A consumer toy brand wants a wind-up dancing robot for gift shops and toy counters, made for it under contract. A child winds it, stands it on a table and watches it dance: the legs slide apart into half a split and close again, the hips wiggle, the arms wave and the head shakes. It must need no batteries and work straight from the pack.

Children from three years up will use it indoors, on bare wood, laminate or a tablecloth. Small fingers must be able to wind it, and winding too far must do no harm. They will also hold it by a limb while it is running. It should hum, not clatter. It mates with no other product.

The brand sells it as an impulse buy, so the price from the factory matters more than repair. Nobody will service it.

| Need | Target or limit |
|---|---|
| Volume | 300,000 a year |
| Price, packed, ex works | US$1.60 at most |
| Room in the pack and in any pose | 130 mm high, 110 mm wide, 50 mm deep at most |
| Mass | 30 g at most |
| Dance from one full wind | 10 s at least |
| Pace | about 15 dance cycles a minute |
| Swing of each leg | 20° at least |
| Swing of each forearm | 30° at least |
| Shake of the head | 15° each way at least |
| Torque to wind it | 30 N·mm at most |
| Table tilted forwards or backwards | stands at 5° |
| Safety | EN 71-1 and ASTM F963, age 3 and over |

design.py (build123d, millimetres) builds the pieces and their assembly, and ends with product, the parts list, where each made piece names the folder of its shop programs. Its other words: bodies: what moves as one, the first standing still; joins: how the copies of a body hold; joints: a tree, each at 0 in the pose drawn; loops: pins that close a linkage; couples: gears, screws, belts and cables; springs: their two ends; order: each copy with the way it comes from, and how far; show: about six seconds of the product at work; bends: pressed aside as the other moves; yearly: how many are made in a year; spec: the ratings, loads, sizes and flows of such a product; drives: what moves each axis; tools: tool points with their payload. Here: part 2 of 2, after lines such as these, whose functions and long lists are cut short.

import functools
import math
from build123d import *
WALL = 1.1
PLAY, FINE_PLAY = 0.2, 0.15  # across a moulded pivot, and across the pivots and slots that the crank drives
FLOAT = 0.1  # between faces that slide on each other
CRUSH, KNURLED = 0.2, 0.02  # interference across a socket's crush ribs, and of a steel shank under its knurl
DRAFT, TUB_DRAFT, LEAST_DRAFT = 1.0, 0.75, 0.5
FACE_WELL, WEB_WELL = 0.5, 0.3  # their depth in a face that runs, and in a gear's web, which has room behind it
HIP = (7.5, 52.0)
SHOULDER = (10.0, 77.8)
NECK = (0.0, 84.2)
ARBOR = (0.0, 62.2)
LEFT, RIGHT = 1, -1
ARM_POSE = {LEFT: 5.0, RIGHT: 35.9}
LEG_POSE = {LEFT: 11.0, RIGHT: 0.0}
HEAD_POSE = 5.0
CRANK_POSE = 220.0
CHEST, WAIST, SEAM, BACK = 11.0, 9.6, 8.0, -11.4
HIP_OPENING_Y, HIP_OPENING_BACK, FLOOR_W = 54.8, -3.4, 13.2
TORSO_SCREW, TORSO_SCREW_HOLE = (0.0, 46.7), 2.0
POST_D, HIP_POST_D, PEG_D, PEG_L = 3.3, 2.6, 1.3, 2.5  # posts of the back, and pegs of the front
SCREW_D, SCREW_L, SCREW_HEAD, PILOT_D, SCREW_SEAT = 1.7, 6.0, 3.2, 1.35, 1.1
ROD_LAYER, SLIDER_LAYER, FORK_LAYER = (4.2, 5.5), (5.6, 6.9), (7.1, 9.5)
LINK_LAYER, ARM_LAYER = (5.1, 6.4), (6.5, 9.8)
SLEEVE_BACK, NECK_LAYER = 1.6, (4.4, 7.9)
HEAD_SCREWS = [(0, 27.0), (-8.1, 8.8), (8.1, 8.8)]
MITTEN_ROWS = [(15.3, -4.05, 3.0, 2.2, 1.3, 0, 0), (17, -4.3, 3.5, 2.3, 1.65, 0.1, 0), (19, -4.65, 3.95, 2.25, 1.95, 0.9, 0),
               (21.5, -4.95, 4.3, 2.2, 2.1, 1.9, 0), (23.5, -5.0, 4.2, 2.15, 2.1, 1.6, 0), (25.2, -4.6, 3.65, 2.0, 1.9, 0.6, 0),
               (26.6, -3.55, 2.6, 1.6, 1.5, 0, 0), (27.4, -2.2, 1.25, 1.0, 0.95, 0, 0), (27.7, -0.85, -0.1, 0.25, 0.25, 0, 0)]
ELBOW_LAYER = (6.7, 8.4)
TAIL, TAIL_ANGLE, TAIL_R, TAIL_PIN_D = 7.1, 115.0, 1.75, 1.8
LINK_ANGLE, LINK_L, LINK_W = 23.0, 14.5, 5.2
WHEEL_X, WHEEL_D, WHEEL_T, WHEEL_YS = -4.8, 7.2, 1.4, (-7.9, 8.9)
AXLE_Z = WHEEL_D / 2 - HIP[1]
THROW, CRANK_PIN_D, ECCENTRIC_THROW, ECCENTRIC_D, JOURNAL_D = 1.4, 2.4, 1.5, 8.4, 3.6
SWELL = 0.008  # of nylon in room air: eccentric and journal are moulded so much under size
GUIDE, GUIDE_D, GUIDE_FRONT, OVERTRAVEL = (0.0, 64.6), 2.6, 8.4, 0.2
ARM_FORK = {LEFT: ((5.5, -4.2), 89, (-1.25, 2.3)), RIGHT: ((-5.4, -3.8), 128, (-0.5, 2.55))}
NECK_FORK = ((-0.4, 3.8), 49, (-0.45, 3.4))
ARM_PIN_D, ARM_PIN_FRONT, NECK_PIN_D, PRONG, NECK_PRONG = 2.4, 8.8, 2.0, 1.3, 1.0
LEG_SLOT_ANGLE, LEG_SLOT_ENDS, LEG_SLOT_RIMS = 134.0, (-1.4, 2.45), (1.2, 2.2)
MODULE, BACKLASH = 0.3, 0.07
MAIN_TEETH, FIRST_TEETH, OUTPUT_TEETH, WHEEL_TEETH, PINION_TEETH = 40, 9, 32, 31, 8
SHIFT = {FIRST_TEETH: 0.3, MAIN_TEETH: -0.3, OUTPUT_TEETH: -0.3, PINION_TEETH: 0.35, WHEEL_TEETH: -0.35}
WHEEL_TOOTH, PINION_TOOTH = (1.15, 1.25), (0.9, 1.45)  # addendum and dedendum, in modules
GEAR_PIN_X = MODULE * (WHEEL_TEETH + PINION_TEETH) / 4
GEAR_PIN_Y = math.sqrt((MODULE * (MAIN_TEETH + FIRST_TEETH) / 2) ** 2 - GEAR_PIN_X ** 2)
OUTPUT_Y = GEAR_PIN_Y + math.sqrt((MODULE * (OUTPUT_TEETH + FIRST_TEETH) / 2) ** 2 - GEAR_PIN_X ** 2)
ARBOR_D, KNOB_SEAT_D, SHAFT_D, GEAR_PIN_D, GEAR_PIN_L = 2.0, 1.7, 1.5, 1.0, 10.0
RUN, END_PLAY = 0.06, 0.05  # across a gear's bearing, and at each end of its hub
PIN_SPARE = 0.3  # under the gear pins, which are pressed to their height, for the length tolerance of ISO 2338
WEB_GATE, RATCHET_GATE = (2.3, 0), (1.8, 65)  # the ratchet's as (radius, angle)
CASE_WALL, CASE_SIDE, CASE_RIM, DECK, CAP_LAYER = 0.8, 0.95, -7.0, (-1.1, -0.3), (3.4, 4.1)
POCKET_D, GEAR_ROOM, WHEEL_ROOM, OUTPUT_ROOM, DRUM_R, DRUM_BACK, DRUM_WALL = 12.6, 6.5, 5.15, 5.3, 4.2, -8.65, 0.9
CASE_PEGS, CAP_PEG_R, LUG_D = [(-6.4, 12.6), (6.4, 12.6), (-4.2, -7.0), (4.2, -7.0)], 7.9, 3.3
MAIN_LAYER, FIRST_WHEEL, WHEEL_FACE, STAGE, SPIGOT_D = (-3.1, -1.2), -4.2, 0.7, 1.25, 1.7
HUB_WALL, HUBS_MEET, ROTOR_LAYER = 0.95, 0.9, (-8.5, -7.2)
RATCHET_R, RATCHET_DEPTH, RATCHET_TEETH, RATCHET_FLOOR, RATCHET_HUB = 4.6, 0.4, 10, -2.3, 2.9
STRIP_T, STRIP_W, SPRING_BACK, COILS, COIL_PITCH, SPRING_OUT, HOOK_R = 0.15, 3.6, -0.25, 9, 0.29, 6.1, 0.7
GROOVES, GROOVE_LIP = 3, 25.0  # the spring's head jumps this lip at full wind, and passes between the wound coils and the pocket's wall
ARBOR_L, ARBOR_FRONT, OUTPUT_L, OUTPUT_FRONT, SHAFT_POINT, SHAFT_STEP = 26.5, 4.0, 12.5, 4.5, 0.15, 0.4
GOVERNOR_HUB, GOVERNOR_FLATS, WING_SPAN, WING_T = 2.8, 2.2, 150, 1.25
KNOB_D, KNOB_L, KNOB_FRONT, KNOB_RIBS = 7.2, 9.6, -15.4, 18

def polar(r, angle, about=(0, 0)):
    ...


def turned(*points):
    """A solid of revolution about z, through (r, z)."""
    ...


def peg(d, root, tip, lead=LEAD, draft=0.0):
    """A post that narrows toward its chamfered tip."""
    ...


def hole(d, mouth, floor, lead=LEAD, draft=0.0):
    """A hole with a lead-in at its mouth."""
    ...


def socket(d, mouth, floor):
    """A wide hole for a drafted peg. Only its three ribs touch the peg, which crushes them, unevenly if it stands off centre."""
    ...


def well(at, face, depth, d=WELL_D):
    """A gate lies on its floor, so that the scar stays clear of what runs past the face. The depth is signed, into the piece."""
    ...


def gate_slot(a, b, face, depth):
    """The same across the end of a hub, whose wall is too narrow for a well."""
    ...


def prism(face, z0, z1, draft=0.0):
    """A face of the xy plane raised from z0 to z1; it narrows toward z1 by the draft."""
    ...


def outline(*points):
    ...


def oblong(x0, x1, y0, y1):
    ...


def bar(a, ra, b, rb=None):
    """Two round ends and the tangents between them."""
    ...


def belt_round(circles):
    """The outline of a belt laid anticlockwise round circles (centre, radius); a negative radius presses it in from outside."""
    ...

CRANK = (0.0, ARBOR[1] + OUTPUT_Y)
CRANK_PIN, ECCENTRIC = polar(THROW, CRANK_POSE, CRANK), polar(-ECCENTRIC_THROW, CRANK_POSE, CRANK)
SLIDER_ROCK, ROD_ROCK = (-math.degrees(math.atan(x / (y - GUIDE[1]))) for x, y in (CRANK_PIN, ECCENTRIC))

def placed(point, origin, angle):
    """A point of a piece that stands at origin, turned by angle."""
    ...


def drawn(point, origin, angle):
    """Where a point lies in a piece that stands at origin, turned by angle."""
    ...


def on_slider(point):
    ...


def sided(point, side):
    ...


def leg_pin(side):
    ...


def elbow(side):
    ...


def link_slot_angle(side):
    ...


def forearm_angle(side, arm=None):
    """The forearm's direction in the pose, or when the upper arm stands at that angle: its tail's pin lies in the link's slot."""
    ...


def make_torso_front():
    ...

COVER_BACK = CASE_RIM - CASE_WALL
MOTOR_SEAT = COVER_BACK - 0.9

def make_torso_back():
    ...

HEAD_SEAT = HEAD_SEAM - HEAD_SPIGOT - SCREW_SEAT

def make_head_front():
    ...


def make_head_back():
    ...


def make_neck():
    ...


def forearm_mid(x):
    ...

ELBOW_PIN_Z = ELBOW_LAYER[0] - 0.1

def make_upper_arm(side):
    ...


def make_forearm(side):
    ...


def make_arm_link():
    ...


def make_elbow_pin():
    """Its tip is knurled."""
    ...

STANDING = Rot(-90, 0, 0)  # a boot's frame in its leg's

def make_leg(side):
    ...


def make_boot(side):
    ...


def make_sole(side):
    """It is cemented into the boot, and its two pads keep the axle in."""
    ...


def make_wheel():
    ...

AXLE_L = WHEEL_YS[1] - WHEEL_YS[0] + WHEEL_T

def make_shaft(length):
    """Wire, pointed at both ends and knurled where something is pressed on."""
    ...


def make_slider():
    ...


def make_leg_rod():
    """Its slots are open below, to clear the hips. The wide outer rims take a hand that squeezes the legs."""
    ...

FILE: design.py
@functools.cache
def make_crank():
    """Its hub is the output shaft's front journal, so that no knurl has to pass a bearing."""
    with BuildPart() as crank:
        add(peg(JOURNAL_D * (1 - SWELL), ROD_LAYER[0], HUBS_MEET, 0.35))
        with Locations((-ECCENTRIC_THROW, 0)):
            add(peg(ECCENTRIC_D * (1 - SWELL), *ROD_LAYER, 0))
        with Locations((THROW, 0)):
            add(peg(CRANK_PIN_D, ROD_LAYER[1], SLIDER_LAYER[1], 0.2))
        add(well((THROW, 0), SLIDER_LAYER[1], -FACE_WELL), mode=Mode.SUBTRACT)
        add(hole(SHAFT_D - KNURLED, HUBS_MEET, OUTPUT_FRONT), mode=Mode.SUBTRACT)
    return crank.part


# ---------------------------------------------------------------- spring motor

FIRST_PIN, SECOND_PIN, OUTPUT = (GEAR_PIN_X, GEAR_PIN_Y), (-GEAR_PIN_X, GEAR_PIN_Y), (0.0, OUTPUT_Y)
GEAR_PIN_BACK = DRUM_BACK - 0.65
PIN_SEAT = GEAR_PIN_BACK + GEAR_PIN_L + PIN_SPARE
SECOND_WHEEL, THIRD_WHEEL = FIRST_WHEEL - STAGE, FIRST_WHEEL - 2 * STAGE
LONG_PINION, SPIGOT_L = DECK[0] - END_PLAY - FIRST_WHEEL - WHEEL_FACE, STAGE - WHEEL_FACE - END_PLAY
CAP_PEGS = [polar(CAP_PEG_R, 30 + 360 * k / GROOVES) for k in range(GROOVES)]


def teeth(count):
    """An involute gear, 20 degrees, with a tooth on +x. Pinions are shifted out. Wheels are shifted in and give the backlash;
    their long tips keep the contact ratio over 1.1 when the bearings' play parts a pair."""
    shift, pitch = SHIFT[count], MODULE * count / 2
    (addendum, dedendum), thinned = (PINION_TOOTH, 0) if shift > 0 else (WHEEL_TOOTH, BACKLASH)
    base, root, tip = pitch * math.cos(math.radians(20)), pitch + MODULE * (shift - dedendum), pitch + MODULE * (shift + addendum)
    involute = lambda r: math.tan(a := math.acos(min(base / r, 1))) - a
    thickness = MODULE * (math.pi / 2 + 2 * shift * math.tan(math.radians(20))) - thinned
    half = lambda r: math.degrees(thickness / 2 / pitch + involute(pitch) - involute(r))
    flank = (max(base, root), (max(base, root) + tip) / 2, tip)
    edges = []
    for k in range(count):
        a, step = 360 * k / count, 360 / count
        up, down = [polar(r, a - half(r)) for r in flank], [polar(r, a + half(r)) for r in reversed(flank)]
        edges += [Edge.make_three_point_arc(*up), Edge.make_line(up[2], down[0]), Edge.make_three_point_arc(*down)]
        onward = polar(flank[0], a + step - half(flank[0]))
        edges.append(Edge.make_three_point_arc(down[2], polar(root, a + step / 2), onward) if base > root else Edge.make_line(down[2], onward))
    return Face(Wire(edges))


def case_outline(grow=0.0):
    return belt_round([((0, 0), GEAR_ROOM + grow), (FIRST_PIN, WHEEL_ROOM + grow), (OUTPUT, OUTPUT_ROOM + grow), (SECOND_PIN, WHEEL_ROOM + grow)])


HOOK_Y = SPRING_OUT + HOOK_R


def grooves(z0, z1, grow=0.0, draft=LEAST_DRAFT):
    """Seats for the spring's head, each with a lip on the side that the spring pulls to, and a ramp on the other."""
    head, r = (0, HOOK_Y), HOOK_R + STRIP_T / 2 + 0.11 + grow
    groove = prism(belt_round([(head, r), (polar(1.6, GROOVE_LIP - 90, head), r), (polar(2.7, -40, head), r)]), z0, z1, draft)
    return [groove.rotate(Axis.Z, 360 * k / GROOVES) for k in range(GROOVES)]


def spring_house(z0, z1, draft):
    """The outside of the spring's pocket, with its grooves and the lugs for its cap."""
    return [peg(POCKET_D + 2 * CASE_SIDE, z0, z1, 0, draft), *grooves(z0, z1, CASE_SIDE - 0.1, draft), *(peg(LUG_D, z0, z1, 0, draft).moved(Pos(*p)) for p in CAP_PEGS)]


@functools.cache
def make_motor_case():
    """The deck parts the gears behind it from the spring in front."""
    back, front = DECK
    with BuildPart() as case:
        add(prism(case_outline(CASE_SIDE), back, CASE_RIM, LEAST_DRAFT))
        add(prism(case_outline(CASE_SIDE), back, front))
        with Locations(*CASE_PEGS):
            add(peg(LUG_D - 0.5, back, front, 0))
            add(peg(LUG_D - 0.5, back, CASE_RIM, 0, LEAST_DRAFT))
            add(peg(PEG_D, CASE_RIM, BACK + WALL + FLOAT, draft=LEAST_DRAFT))
        add(spring_house(back, CAP_LAYER[0], LEAST_DRAFT))
        # The crank's bearing, tied to the gear pins' seats and to the pocket
        with Locations(OUTPUT):
            add(peg(JOURNAL_D + 2.2, back, CAP_LAYER[1], draft=LEAST_DRAFT))
        add(prism(belt_round([(FIRST_PIN, 1.4), (OUTPUT, 2.0), (SECOND_PIN, 1.4)]), back, PIN_SEAT + CASE_WALL))
        add(prism(bar((0, HOOK_Y), 1.2, OUTPUT), back, CAP_LAYER[0], LEAST_DRAFT))
        add(prism(case_outline(), CASE_RIM, back, LEAST_DRAFT), mode=Mode.SUBTRACT)
        # The spring's pocket, the grooves in its wall, and the way in for the ratchet's hub
        add(hole(POCKET_D, CAP_LAYER[0], front, draft=LEAST_DRAFT), mode=Mode.SUBTRACT)
        add(grooves(CAP_LAYER[0], front), mode=Mode.SUBTRACT)
        add(hole(2 * RATCHET_HUB + PLAY, *DECK, 0.2), mode=Mode.SUBTRACT)
        with Locations(*CAP_PEGS):
            add(socket(PEG_D, CAP_LAYER[0], front), mode=Mode.SUBTRACT)
        # The second gear's thrust pad stands beside its pin, between the two large gears
        with Locations(SECOND_PIN):
            add(prism(bar((-1.25, -0.1), 0.65, (-1.25, 0.6)), back, SECOND_WHEEL + 2 * STAGE))
        with Locations(FIRST_PIN, SECOND_PIN):
            add(hole(GEAR_PIN_D - 0.01, back, PIN_SEAT, 0.1), mode=Mode.SUBTRACT)
        with Locations(OUTPUT):
            add(hole(JOURNAL_D + 0.35, back, HUBS_MEET + 0.3, 0.2), mode=Mode.SUBTRACT)
            add(hole(JOURNAL_D + 2 * RUN, CAP_LAYER[1], back, 0.2), mode=Mode.SUBTRACT)
    return case.part


@functools.cache
def make_spring_cap():
    """It shuts the spring in, bears the arbor's tip and carries the guide peg."""
    with BuildPart() as cap:
        add(spring_house(*CAP_LAYER, 0))
        with Locations(*CAP_PEGS):
            add(peg(PEG_D, CAP_LAYER[0], CAP_LAYER[0] - PEG_L, draft=LEAST_DRAFT))
        with Locations(drawn(GUIDE, ARBOR, 0)):
            add(peg(GUIDE_D, CAP_LAYER[1], GUIDE_FRONT, draft=LEAST_DRAFT))
        add(hole(ARBOR_D + RUN, *CAP_LAYER, 0.15), mode=Mode.SUBTRACT)
    return cap.part


COVER_EDGE = CASE_SIDE - 0.3


@functools.cache
def make_motor_cover():
    with BuildPart() as cover:
        add(prism(case_outline(COVER_EDGE), CASE_RIM, COVER_BACK))
        with Locations(*CASE_PEGS):
            add(peg(LUG_D, CASE_RIM, MOTOR_SEAT, 0))
        with Locations(FIRST_PIN, SECOND_PIN):
            add(peg(2.8, COVER_BACK, GEAR_PIN_BACK - END_PLAY - CASE_WALL, 0.2))
        # The drum that the governor's wings rub
        with Locations(SECOND_PIN):
            add(peg(2 * (DRUM_R + DRUM_WALL), COVER_BACK, DRUM_BACK - CASE_WALL, 0.5))
            add(hole(2 * DRUM_R, CASE_RIM, DRUM_BACK, 0.15), mode=Mode.SUBTRACT)
            add(hole(GEAR_PIN_D + 0.02, DRUM_BACK, GEAR_PIN_BACK - END_PLAY, 0.2), mode=Mode.SUBTRACT)
        # A collar keeps the third gear off the rotor
        with Locations(FIRST_PIN):
            add(peg(2.8, CASE_RIM, THIRD_WHEEL - END_PLAY, 0))
            add(hole(GEAR_PIN_D + 0.02, THIRD_WHEEL - END_PLAY, GEAR_PIN_BACK - END_PLAY), mode=Mode.SUBTRACT)
        add(hole(ARBOR_D + RUN, CASE_RIM, COVER_BACK, 0.2), mode=Mode.SUBTRACT)
        with Locations(OUTPUT):
            add(hole(SHAFT_D + RUN, CASE_RIM, COVER_BACK, 0.2), mode=Mode.SUBTRACT)
        with Locations(*CASE_PEGS):
            add(socket(PEG_D, CASE_RIM, MOTOR_SEAT), mode=Mode.SUBTRACT)
    return cover.part


HOOK_LEG, HOOK_TURN, HEAD_CURL = 0.15, 105, 315
SPRING_PRELOAD, EYE_GRIP = 450, 12  # degrees by which it is still wound as it lies, and by which its first turn is tighter than the hub

SPRING_IN = RATCHET_HUB + STRIP_T / 2
SPRING_RADII = [SPRING_IN, SPRING_IN, *(SPRING_OUT - COIL_PITCH * k / 2 for k in reversed(range(2 * COILS - 1)))]
# The strip from its inner end: ("line", length) or ("arc", degrees anticlockwise, radius)
SPRING_PATH = [("line", HOOK_LEG), ("arc", -HOOK_TURN, HOOK_R), *(("arc", -180, (a + b) / 2) for a, b in zip(SPRING_RADII, SPRING_RADII[1:])),
               ("arc", 180, HOOK_R), ("arc", HEAD_CURL - 180, HOOK_R)]
HOOK = (0, SPRING_IN - HOOK_R)
SPRING_START = placed((-HOOK_LEG, HOOK_R), HOOK, HOOK_TURN)
SPRING_END = polar(HOOK_R, HEAD_CURL - 90, (0, HOOK_Y))


@functools.cache
def make_mainspring():
    """Hardened and tempered strip: a full wind of 3 turns gives 18 N mm at 1330 MPa, two thirds of its strength."""
    sides = []
    for off in (STRIP_T / 2, -STRIP_T / 2):
        at, way, edges = polar(off, HOOK_TURN + 90, SPRING_START), HOOK_TURN, []
        for kind, size, *radius in SPRING_PATH:
            if kind == "line":
                edges.append(Edge.make_line(at, at := polar(size, way, at)))
            else:
                hand = math.copysign(1, size)
                r = radius[0] - off * hand
                centre = polar(r, way + 90 * hand, at)
                edges.append(Edge.make_three_point_arc(at, polar(r, way - 90 * hand + size / 2, centre), at := polar(r, way - 90 * hand + size, centre)))
                way += size
        sides.append(edges)
    ends = [Edge.make_line(sides[0][0] @ 0, sides[1][0] @ 0), Edge.make_line(sides[0][-1] @ 1, sides[1][-1] @ 1)]
    with BuildPart() as spring:
        add(prism(Face(Wire(sides[0] + sides[1] + ends)), SPRING_BACK, SPRING_BACK + STRIP_W))
    return spring.part


KNOB_SEAT = KNOB_FRONT - ARBOR_FRONT - SHAFT_STEP
ARBOR_PROFILE = [(0, -ARBOR_L), (KNOB_SEAT_D / 2 - SHAFT_POINT, -ARBOR_L), (KNOB_SEAT_D / 2, SHAFT_POINT - ARBOR_L), (KNOB_SEAT_D / 2, KNOB_SEAT),
                 (ARBOR_D / 2, KNOB_SEAT + SHAFT_STEP), (ARBOR_D / 2, -SHAFT_POINT), (ARBOR_D / 2 - SHAFT_POINT, 0), (0, 0)]


@functools.cache
def make_arbor():
    """The knob's seat is stepped down, so that its knurl passes main gear and cover without touching."""
    with BuildPart() as arbor:
        add(turned(*ARBOR_PROFILE))
    return arbor.part


PAWL_ROOT = 112
RATCHET_LAYERS = (RATCHET_FLOOR + END_PLAY, MAIN_LAYER[1], CAP_LAYER[0] - END_PLAY)  # back, the pawls' front, the hub's end


def spring_notch():
    """The spring's hook lies round the undercut lip of this notch."""
    seat, floor = HOOK_R - STRIP_T / 2 - 0.01, SPRING_START[1] - 0.08
    return oblong(-RATCHET_HUB, 0, floor, RATCHET_HUB + 1) - bar(polar(-2, HOOK_TURN, HOOK), seat, HOOK)


@functools.cache
def make_ratchet():
    """An S of two pawls; the notch in its hub takes the spring's inner end."""
    back, front, top = RATCHET_LAYERS
    outer = [(RATCHET_R - 0.06, 0), (RATCHET_R - 0.62, 45), (RATCHET_R - 0.8, PAWL_ROOT)]
    inner = [(r - 0.8, a) for r, a in reversed(outer)]
    pawl = Face(Wire([Edge.make_three_point_arc(*(polar(*p) for p in outer)), Edge.make_line(polar(*outer[2]), polar(*inner[0])),
                      Edge.make_three_point_arc(*(polar(*p) for p in inner)), Edge.make_line(polar(*inner[2]), polar(*outer[0]))]))
    with BuildPart() as ratchet:
        add(peg(ARBOR_D + 2 * HUB_WALL, back, front, 0))
        add(peg(2 * RATCHET_HUB, front, top, 0.4, LEAST_DRAFT))
        with PolarLocations(0, 2):
            add(prism(pawl, back, front))
            add(prism(bar(polar(1.2, PAWL_ROOT + 8), 0.8, polar(RATCHET_R - 1.45, PAWL_ROOT + 2), 0.7), back, front))
        add(prism(spring_notch(), DECK[1], top), mode=Mode.SUBTRACT)
        add(gate_slot((0, 0), polar(RATCHET_R, RATCHET_GATE[1]), top, -FACE_WELL), mode=Mode.SUBTRACT)
        add(hole(ARBOR_D - KNURLED, back, top), mode=Mode.SUBTRACT)
    return ratchet.part


@functools.cache
def make_main_gear():
    step = 360 / RATCHET_TEETH
    saw = [polar(r, step * k + a) for k in range(RATCHET_TEETH) for r, a in ((RATCHET_R - RATCHET_DEPTH, -0.3), (RATCHET_R, -0.3), (RATCHET_R - 0.15, step * 0.45))]
    with BuildPart() as gear:
        add(prism(teeth(MAIN_TEETH), *MAIN_LAYER))
        add(peg(ARBOR_D + 2 * HUB_WALL, MAIN_LAYER[0], CASE_RIM + END_PLAY, 0.2, LEAST_DRAFT))
        add(prism(outline(*saw), MAIN_LAYER[1], RATCHET_FLOOR), mode=Mode.SUBTRACT)
        add(hole(ARBOR_D + RUN, RATCHET_FLOOR, CASE_RIM, 0.2), mode=Mode.SUBTRACT)
        add(gate_slot((0, 0), (0, RATCHET_R), CASE_RIM + END_PLAY, FACE_WELL), mode=Mode.SUBTRACT)
    return gear.part


@functools.cache
def make_output_gear():
    with BuildPart() as gear:
        add(prism(teeth(OUTPUT_TEETH), *MAIN_LAYER))
        add(peg(SHAFT_D + 2 * HUB_WALL, MAIN_LAYER[1], HUBS_MEET, 0.2))
        add(hole(SHAFT_D - KNURLED, HUBS_MEET, MAIN_LAYER[0]), mode=Mode.SUBTRACT)
        add(well(WEB_GATE, MAIN_LAYER[0], WEB_WELL), mode=Mode.SUBTRACT)
    return gear.part


@functools.cache
def make_first_gear():
    """A wheel on z = 0, and in front of it the pinion that main gear and output gear share."""
    with BuildPart() as gear:
        add(prism(teeth(WHEEL_TEETH), 0, WHEEL_FACE))
        add(prism(teeth(FIRST_TEETH), WHEEL_FACE, WHEEL_FACE + LONG_PINION))
        add(hole(GEAR_PIN_D + RUN, WHEEL_FACE + LONG_PINION, 0, 0.1), mode=Mode.SUBTRACT)
        add(well(WEB_GATE, 0, WEB_WELL), mode=Mode.SUBTRACT)
    return gear.part


@functools.cache
def make_step_gear():
    """A wheel on z = 0, a pinion, and a spigot that keeps the wheels of the two pins apart."""
    front = WHEEL_FACE + STAGE
    with BuildPart() as gear:
        add(prism(teeth(WHEEL_TEETH), 0, WHEEL_FACE))
        add(prism(teeth(PINION_TEETH), WHEEL_FACE, front))
        add(peg(SPIGOT_D, front, front + SPIGOT_L, 0))
        add(hole(GEAR_PIN_D + RUN, front + SPIGOT_L, 0, 0.1), mode=Mode.SUBTRACT)
        add(well(WEB_GATE, 0, WEB_WELL), mode=Mode.SUBTRACT)
    return gear.part


def flatted(d, across):
    y = math.sqrt(d * d - across * across) / 2
    x = across / 2
    return Face(Wire([Edge.make_three_point_arc((x, y), (0, d / 2), (-x, y)), Edge.make_line((-x, y), (-x, -y)),
                      Edge.make_three_point_arc((-x, -y), (0, -d / 2), (x, -y)), Edge.make_line((x, -y), (x, y))]))


GOVERNOR_FRONT, GOVERNOR_BACK = SECOND_WHEEL - END_PLAY, DRUM_BACK + END_PLAY


@functools.cache
def make_governor_pinion():
    with BuildPart() as pinion:
        add(prism(teeth(PINION_TEETH), GOVERNOR_FRONT, ROTOR_LAYER[1]))
        add(prism(flatted(GOVERNOR_HUB, GOVERNOR_FLATS), ROTOR_LAYER[1], GOVERNOR_BACK))
        add(gate_slot((0, -GOVERNOR_HUB), (0, GOVERNOR_HUB), GOVERNOR_BACK, FACE_WELL), mode=Mode.SUBTRACT)
        add(hole(GEAR_PIN_D + RUN, GOVERNOR_FRONT, DRUM_BACK, 0.1), mode=Mode.SUBTRACT)
    return pinion.part


def rotor_well():
    """It takes in the whole hub, so that both wings hang alike."""
    return well((0, 0), ROTOR_LAYER[0], FACE_WELL, GOVERNOR_HUB + 1.5)


@functools.cache
def make_governor_rotor():
    """Two wings of 40 Shore A on thin necks: they spread and rub the drum, and so hold the crank near 15 rpm."""
    (back, front), rim = ROTOR_LAYER, DRUM_R - 0.15
    outer, inner = [polar(rim, WING_SPAN * t) for t in (0, 0.5, 1)], [polar(rim - WING_T, WING_SPAN * t) for t in (1, 0.5, 0)]
    wing = Face(Wire([Edge.make_three_point_arc(*outer), Edge.make_line(outer[2], inner[0]), Edge.make_three_point_arc(*inner), Edge.make_line(inner[2], outer[0])]))
    with BuildPart() as rotor:
        add(peg(GOVERNOR_HUB + 1.1, back, front, 0))
        with PolarLocations(0, 2):
            add(prism(wing, back, front))
            add(prism(bar(polar(1.5, -8), 0.32, polar(rim - 0.6, 4)), back, front))
        add(rotor_well(), mode=Mode.SUBTRACT)
        add(prism(flatted(GOVERNOR_HUB - CRUSH, GOVERNOR_FLATS - CRUSH), back, front), mode=Mode.SUBTRACT)
    return rotor.part


KNOB_SHOULDER = 2.3


@functools.cache
def make_knob():
    r = KNOB_D / 2
    with BuildPart() as knob:
        add(turned((0, 0), (r, 0), (r, -KNOB_SHOULDER), (r - 0.08, -KNOB_L), (0, -KNOB_L)))
        fillet(knob.faces().sort_by(Axis.Z)[0].edges(), 1.9)
        fillet(knob.faces().sort_by(Axis.Z)[-1].edges(), KNOB_SHOULDER - 0.1)
        with PolarLocations(r + 0.38, KNOB_RIBS):
            add(peg(1.0, 0, -KNOB_L, 0, -0.6), mode=Mode.SUBTRACT)
        add(hole(KNOB_SEAT_D - KNURLED, 0, ARBOR_FRONT - ARBOR_L - KNOB_FRONT, SHAFT_STEP), mode=Mode.SUBTRACT)
    return knob.part


# ---------------------------------------------------------------- bought

@functools.cache
def make_screw():
    with BuildPart() as screw:
        add(turned((0, -SCREW_L), (0.15, -SCREW_L), (SCREW_D / 2, 1.36 - SCREW_L), (SCREW_D / 2, 0), (SCREW_HEAD / 2, 0), (SCREW_HEAD / 2, 0.8), (1.1, 1.4), (0, 1.4)))
        with Locations((0, 0, 1.4)):
            Box(1.7, 0.4, 1.4, mode=Mode.SUBTRACT)
            Box(0.4, 1.7, 1.4, mode=Mode.SUBTRACT)
    return screw.part


@functools.cache
def make_gear_pin():
    with BuildPart() as pin:
        Cylinder(GEAR_PIN_D / 2, GEAR_PIN_L, align=(Align.CENTER, Align.CENTER, Align.MIN))
        chamfer(pin.edges().filter_by(GeomType.CIRCLE), 0.1)
    return pin.part


# ---------------------------------------------------------------- assembly

def at(point=(0, 0), angle=0.0, z=0.0, side=LEFT):
    """Where a piece stands that is drawn from the front; point and angle are the left side's."""
    return Location(Plane.XZ) * Pos(*sided(point, side), z) * Rot(0, 0, side * angle)


def in_motor(point=(0, 0), angle=0.0, z=0.0):
    return at(placed(point, ARBOR, 0), angle, z)


def spot(point, z, side=LEFT):
    """A place seen from the front, in the product's frame."""
    return [side * point[0], -z, point[1]]


def meshed(driver, driver_angle, driver_teeth, follower, follower_teeth):
    """The angle at which a gear's teeth fall between its mate's."""
    way = math.degrees(math.atan2(follower[1] - driver[1], follower[0] - driver[0]))
    return way + 180 + 180 / follower_teeth + (way - driver_angle) * driver_teeth / follower_teeth


FIRST_ANGLE = meshed((0, 0), 0, MAIN_TEETH, FIRST_PIN, FIRST_TEETH)
OUTPUT_ANGLE = meshed(FIRST_PIN, FIRST_ANGLE, FIRST_TEETH, OUTPUT, OUTPUT_TEETH)
SECOND_ANGLE = meshed(FIRST_PIN, FIRST_ANGLE, WHEEL_TEETH, SECOND_PIN, PINION_TEETH)
THIRD_ANGLE = meshed(SECOND_PIN, SECOND_ANGLE, WHEEL_TEETH, FIRST_PIN, PINION_TEETH)
GOVERNOR_ANGLE = meshed(FIRST_PIN, THIRD_ANGLE, WHEEL_TEETH, SECOND_PIN, PINION_TEETH)
FLIP = Rot(180, 0, 0)


def on_leg(side):
    return at(HIP, LEG_POSE[side], side=side)


def on_axle(side, y):
    return on_leg(side) * Pos(side * WHEEL_X, AXLE_Z, -y)


if __name__ == "__main__":
    head = at(NECK, -HEAD_POSE)
    assembly = Compound(children=[
        at() * make_torso_front(),  # Torso front-1
        at() * make_torso_back(),  # Torso back-1
        head * make_head_front(),  # Head front-1
        head * make_head_back(),  # Head back-1
        head * make_neck(),  # Neck-1
        *[head * Pos(*p, HEAD_SEAT) * FLIP * make_screw() for p in HEAD_SCREWS],  # Screw
        at(TORSO_SCREW, z=HIP_OPENING_BACK - SCREW_SEAT) * FLIP * make_screw(),  # Screw-4
        at(SHOULDER, ARM_POSE[LEFT]) * make_upper_arm(LEFT),  # Left upper arm-1
        at(SHOULDER, ARM_POSE[RIGHT], side=RIGHT) * make_upper_arm(RIGHT),  # Right upper arm-1
        at(elbow(LEFT), forearm_angle(LEFT)) * make_forearm(LEFT),  # Left forearm-1
        at(elbow(RIGHT), forearm_angle(RIGHT), side=RIGHT) * make_forearm(RIGHT),  # Right forearm-1
        *[at(elbow(side), z=ELBOW_PIN_Z, side=side) * make_elbow_pin() for side in (LEFT, RIGHT)],  # Elbow pin
        at(SHOULDER, LINK_ANGLE) * make_arm_link(),  # Arm link-1
        at(sided(SHOULDER, RIGHT), 180 - LINK_ANGLE) * make_arm_link(),  # Arm link-2
        on_leg(LEFT) * make_leg(LEFT),  # Left leg-1
        on_leg(RIGHT) * make_leg(RIGHT),  # Right leg-1
        on_leg(LEFT) * STANDING * make_boot(LEFT),  # Left boot-1
        on_leg(RIGHT) * STANDING * make_boot(RIGHT),  # Right boot-1
        on_leg(LEFT) * STANDING * make_sole(LEFT),  # Left sole-1
        on_leg(RIGHT) * STANDING * make_sole(RIGHT),  # Right sole-1
        *[on_axle(side, WHEEL_YS[0] - WHEEL_T / 2) * make_shaft(AXLE_L) for side in (LEFT, RIGHT)],  # Wheel axle
        *[on_axle(side, y) * turn * make_wheel() for side in (LEFT, RIGHT) for y, turn in zip(WHEEL_YS, (FLIP, Rot()))],  # Wheel
        at(CRANK_PIN, SLIDER_ROCK) * make_slider(),  # Slider-1
        at(ECCENTRIC, ROD_ROCK) * make_leg_rod(),  # Leg rod-1
        at(CRANK, CRANK_POSE) * make_crank(),  # Crank-1
        in_motor() * make_motor_case(),  # Motor case-1
        in_motor() * make_motor_cover(),  # Motor cover-1
        in_motor() * make_spring_cap(),  # Spring cap-1
        in_motor() * make_mainspring(),  # Mainspring-1
        in_motor(z=ARBOR_FRONT) * make_arbor(),  # Arbor-1
        in_motor() * make_ratchet(),  # Ratchet-1
        in_motor(z=KNOB_FRONT) * make_knob(),  # Knob-1
        in_motor() * make_main_gear(),  # Main gear-1
        in_motor(OUTPUT, z=OUTPUT_FRONT) * make_shaft(OUTPUT_L),  # Output shaft-1
        in_motor(OUTPUT, OUTPUT_ANGLE) * make_output_gear(),  # Output gear-1
        *[in_motor(p, z=GEAR_PIN_BACK) * make_gear_pin() for p in (FIRST_PIN, SECOND_PIN)],  # Gear pin
        in_motor(FIRST_PIN, FIRST_ANGLE, FIRST_WHEEL) * make_first_gear(),  # First gear-1
        in_motor(SECOND_PIN, SECOND_ANGLE, SECOND_WHEEL) * make_step_gear(),  # Step gear-1
        in_motor(FIRST_PIN, THIRD_ANGLE, THIRD_WHEEL) * make_step_gear(),  # Step gear-2
        in_motor(SECOND_PIN, GOVERNOR_ANGLE) * make_governor_pinion(),  # Governor pinion-1
        in_motor(SECOND_PIN, GOVERNOR_ANGLE) * make_governor_rotor(),  # Governor rotor-1
    ])

BLUE, WHITE = "#0545d6 plastic", "white plastic"
ACETAL, STEEL, SPRING_STEEL = "acetal (POM)", "cold-heading steel C10C", "spring steel"
MADE = {
    ("ABS", BLUE): ["Torso front", "Torso back", "Head front", "Head back", "Neck", "Left upper arm", "Right upper arm", "Left forearm", "Right forearm",
                    "Left leg", "Right leg", "Left boot", "Right boot", "Left sole", "Right sole", "Wheel"],
    (ACETAL, BLUE): ["Arm link"],
    (ACETAL, "#10142c plastic"): ["Motor case", "Motor cover"],
    (ACETAL, WHITE): ["Knob", "Slider", "Leg rod", "Ratchet", "Output gear", "Main gear"],
    ("PA6", "#e8e2c8 plastic"): ["Crank", "Spring cap", "First gear", "Step gear", "Governor pinion"],
    ("TPE", "grey rubber"): ["Governor rotor"],
    (STEEL, "nickel"): ["Arbor", "Output shaft", "Wheel axle", "Elbow pin"],
    (SPRING_STEEL, "steel"): ["Mainspring"],
}
SIDES = {"left": LEFT, "right": RIGHT}
FORWARD, BACKWARD = [0, -1, 0], [0, 1, 0]
FAST = WHEEL_TEETH / PINION_TEETH
MESHES = [("first gear", "run", MAIN_TEETH / FIRST_TEETH, "First gear-1", "Main gear-1"), ("crank", "first gear", FIRST_TEETH / OUTPUT_TEETH, "Output gear-1", "First gear-1"),
          ("second gear", "first gear", FAST, "Step gear-1", "First gear-1"), ("third gear", "second gear", FAST, "Step gear-2", "Step gear-1"),
          ("governor", "third gear", FAST, "Governor pinion-1", "Step gear-2")]
# The ranges are the crank's strokes with a little play. No limb has a clutch: a hand's force goes through its pin to the crank
ARM_RANGE = {LEFT: (2.3, 16.0), RIGHT: (14.0, 36.7)}
LEG_RANGE, HEAD_RANGE = (-1.0, 22.6), (-21.5, 21.5)
PALM = MITTEN_ROWS[4][0]


def hinge(name, on, moves, place, axis, **more):
    return {"name": name, "type": "hinge", "on": on, "moves": moves, "at": place, "axis": axis, **more}


def slot(pin_body, slot_body, place, direction):
    return {"between": [slot_body, pin_body], "type": "slot", "at": place, "axis": FORWARD, "along": spot(polar(1, direction), 0)}


def motor_spot(point, z):
    return spot(placed(point, ARBOR, 0), z)


def put(*copies, way=BACKWARD, travel=30):
    return {"put": list(copies), "from": list(way), "travel": travel}


def middle(layer):
    return sum(layer) / 2


bodies = {"torso": ["Torso front-1", "Torso back-1", "Motor case-1", "Motor cover-1", "Spring cap-1"], "main gear": ["Main gear-1"], "arbor": ["Arbor-1", "Ratchet-1", "Knob-1"],
          "first gear": ["First gear-1"], "second gear": ["Step gear-1"], "third gear": ["Step gear-2"], "governor": ["Governor pinion-1", "Governor rotor-1"],
          "crank": ["Output shaft-1", "Output gear-1", "Crank-1"], "slider": ["Slider-1"], "leg rod": ["Leg rod-1"],
          "head": ["Neck-1", "Head front-1", "Head back-1", "Screw-1", "Screw-2", "Screw-3"]}
# Shafts and elbow pins hold by knurls, which are rolled on but drawn smooth
joins = [["Torso front-1", "Torso back-1", "glue"]] + [[a, b, "press"] for a, b in [
    ("Motor case-1", "Torso back-1"), ("Motor case-1", "Motor cover-1"), ("Spring cap-1", "Motor case-1"), ("Gear pin-1", "Motor case-1"), ("Gear pin-2", "Motor case-1"),
    ("Ratchet-1", "Arbor-1"), ("Knob-1", "Arbor-1"), ("Output gear-1", "Output shaft-1"), ("Crank-1", "Output shaft-1"),
    ("Governor rotor-1", "Governor pinion-1")]]
joints = [
    hinge("run", "torso", "main gear", motor_spot((0, 0), -4), BACKWARD),
    hinge("wind", "main gear", "arbor", motor_spot((0, 0), -4), FORWARD, holds_by=["Ratchet-1", "Main gear-1"]),
    hinge("first gear", "torso", "first gear", motor_spot(FIRST_PIN, FIRST_WHEEL + 1), BACKWARD),
    hinge("second gear", "torso", "second gear", motor_spot(SECOND_PIN, FIRST_WHEEL), BACKWARD),
    hinge("third gear", "torso", "third gear", motor_spot(FIRST_PIN, SECOND_WHEEL), BACKWARD),
    hinge("governor", "torso", "governor", motor_spot(SECOND_PIN, CASE_RIM), BACKWARD),
    hinge("crank", "torso", "crank", spot(CRANK, CAP_LAYER[0]), BACKWARD),
    hinge("slider", "crank", "slider", spot(CRANK_PIN, middle(SLIDER_LAYER)), FORWARD),
    hinge("leg rod", "crank", "leg rod", spot(ECCENTRIC, middle(ROD_LAYER)), FORWARD),
    hinge("neck", "torso", "head", spot(NECK, NECK_LAYER[0]), BACKWARD, range=[a - HEAD_POSE for a in HEAD_RANGE])]
loops = [slot("torso", "slider", spot(GUIDE, middle(SLIDER_LAYER)), 90 + SLIDER_ROCK),
         slot("torso", "leg rod", spot(GUIDE, middle(ROD_LAYER)), 90 + ROD_ROCK),
         slot("slider", "head", spot(on_slider(NECK_FORK[0]), middle(FORK_LAYER)), NECK_FORK[1])]
limb_steps, groups, tools = [], [], []
for number, (name, side) in enumerate(SIDES.items(), 1):
    Name, axis, wheels = name.title(), [0, -side, 0], [f"Wheel-{2 * number - 1}", f"Wheel-{2 * number}"]
    arm, forearm, leg, boot, sole = (f"{Name} {piece}-1" for piece in ("upper arm", "forearm", "leg", "boot", "sole"))
    pin, axle = f"Elbow pin-{number}", f"Wheel axle-{number}"
    bend = lambda angle: forearm_angle(side, angle) - angle
    tail_pin = polar(TAIL, forearm_angle(side) + TAIL_ANGLE, elbow(side))
    up = spot(sided(polar(1, 90 + LEG_POSE[side]), side), 0)
    down = [-v for v in up]
    bodies |= {f"{name} upper arm": [arm, pin], f"{name} forearm": [forearm], f"{name} leg": [leg, boot, sole], f"{name} wheels": [axle, *wheels]}
    joins += [[a, b, "press"] for a, b in [(pin, arm), (wheels[0], axle), (wheels[1], axle)]] + [[leg, boot, "glue"], [sole, boot, "glue"]]
    tools += [{"on": forearm, "at": spot(polar(PALM, forearm_angle(side), elbow(side)), forearm_mid(PALM), side), "payload_kg": 0}]
    joints += [
        hinge(f"{name} shoulder", "torso", f"{name} upper arm", spot(SHOULDER, middle(ARM_LAYER), side), axis, range=[a - ARM_POSE[side] for a in ARM_RANGE[side]]),
        hinge(f"{name} elbow", f"{name} upper arm", f"{name} forearm", spot(elbow(side), middle(ELBOW_LAYER), side), axis,
              range=[bend(a) - bend(ARM_POSE[side]) for a in ARM_RANGE[side]]),
        hinge(f"{name} hip", "torso", f"{name} leg", spot(HIP, 2, side), axis, range=[a - LEG_POSE[side] for a in LEG_RANGE]),
        hinge(f"{name} wheels", f"{name} leg", f"{name} wheels", spot(placed((WHEEL_X, AXLE_Z), HIP, LEG_POSE[side]), 0, side), axis)]
    loops += [
        slot("slider", f"{name} upper arm", spot(on_slider(ARM_FORK[side][0]), middle((FORK_LAYER[0], ARM_PIN_FRONT))), ARM_FORK[side][1]),
        slot(f"{name} forearm", "torso", spot(tail_pin, middle(LINK_LAYER), side), 90 - side * (90 - link_slot_angle(side))),
        slot(f"{name} leg", "leg rod", spot(leg_pin(side), middle(ROD_LAYER), side), 90 - side * (90 - LEG_SLOT_ANGLE) + ROD_ROCK)]
    groups += [{"group": f"{name} arm", "steps": [put(arm), put(forearm), put(pin)]},
               {"group": f"{name} wheels", "steps": [put(axle), put(wheels[0], way=FORWARD), put(wheels[1])]},
               {"group": f"{name} leg", "steps": [put(boot), put(f"@{name} wheels", way=down), put(sole, way=down), put(leg, way=up)]}]
    limb_steps += [put(copy, way=FORWARD, travel=40) for copy in (f"Arm link-{number}", f"@{name} arm", f"@{name} leg")]

product = {
    "name": "Wind-up dancing robot",
    "yearly": 300000,
    "pieces": {**{name: {"folder": name.lower().replace(" ", "_"), "material": material, "finish": finish} for (material, finish), names in MADE.items() for name in names},
               "Screw": {"bought": "TAPPING 1.7x6"}, "Gear pin": {"bought": "ISO2338 1x10"}},
    "bodies": bodies,
    "joins": joins,
    "joints": joints,
    "loops": loops,
    "couples": [{"follows": gear, "drive": drive, "ratio": -ratio, "between": between} for gear, drive, ratio, *between in MESHES],
    # No controller or motor: the mainspring drives through the ratchet, with 18 N mm at full wind and 9 at half; the governor sets the speed
    "drives": [{"joint": "run", "by": ["Motor case-1", "Main gear-1"], "rated": 0.009, "peak": 0.018, "speed": 72}],
    "tools": tools,
    "bends": [["Ratchet-1", "Main gear-1"]],
    # The outer end is a head in a groove, which moves on to the next groove when the spring is overwound
    "springs": [{"copy": "Mainspring-1", "from": ["torso", motor_spot(SPRING_END, SPRING_BACK + STRIP_W / 2)], "to": ["arbor", motor_spot(SPRING_START, SPRING_BACK + STRIP_W / 2)]}],
    "order": [
        {"group": "arbor", "steps": [put("Arbor-1"), put("Ratchet-1", way=FORWARD)]},
        {"group": "output", "steps": [put("Output shaft-1"), put("Output gear-1")]},
        {"group": "governor", "steps": [put("Governor pinion-1"), put("Governor rotor-1")]},
        # The spring is pushed into its open pocket out of the winder's sleeve, and the crank is pressed on at a set angle
        {"group": "motor", "steps": [put("Motor case-1"), put("Gear pin-1", "Gear pin-2"), put("@arbor"), put("Main gear-1"), put("@output"),
                                     put("First gear-1"), put("Step gear-1"), put("Step gear-2"), put("@governor"), put("Motor cover-1"),
                                     put("Mainspring-1", way=FORWARD), put("Spring cap-1", way=FORWARD), put("Crank-1", way=FORWARD), put("Knob-1")]},
        {"group": "head", "steps": [put("Head front-1"), put("Neck-1"), put("Head back-1"), put("Screw-1", "Screw-2", "Screw-3")]},
        *groups,
        # The toy is built up in its back, one piece at a time and each in sight, on a peg or post that is already fixed
        {"put": ["Torso back-1"]}, *(put(copy, way=FORWARD, travel=45) for copy in ("@motor", "Leg rod-1", "Slider-1", "@head")), *limb_steps,
        put("Torso front-1", way=FORWARD), put("Screw-4")],
    "show": [{"move": {"wind": 540}, "seconds": 1}, {"move": {"run": 432}, "seconds": 6, "steady": True}],
    "spec": {"size": [None, None, 115], "grams": 24,
             "work": [{"drive": "run", "by": "spring", "out": "left hip", "travel": 22, "newtons": 4, "rated": 9}]},
}
product["pieces"]["Mainspring"]["flexible"] = True
product["pieces"]["Ratchet"]["flexible"] = True  # only its two pawls bend
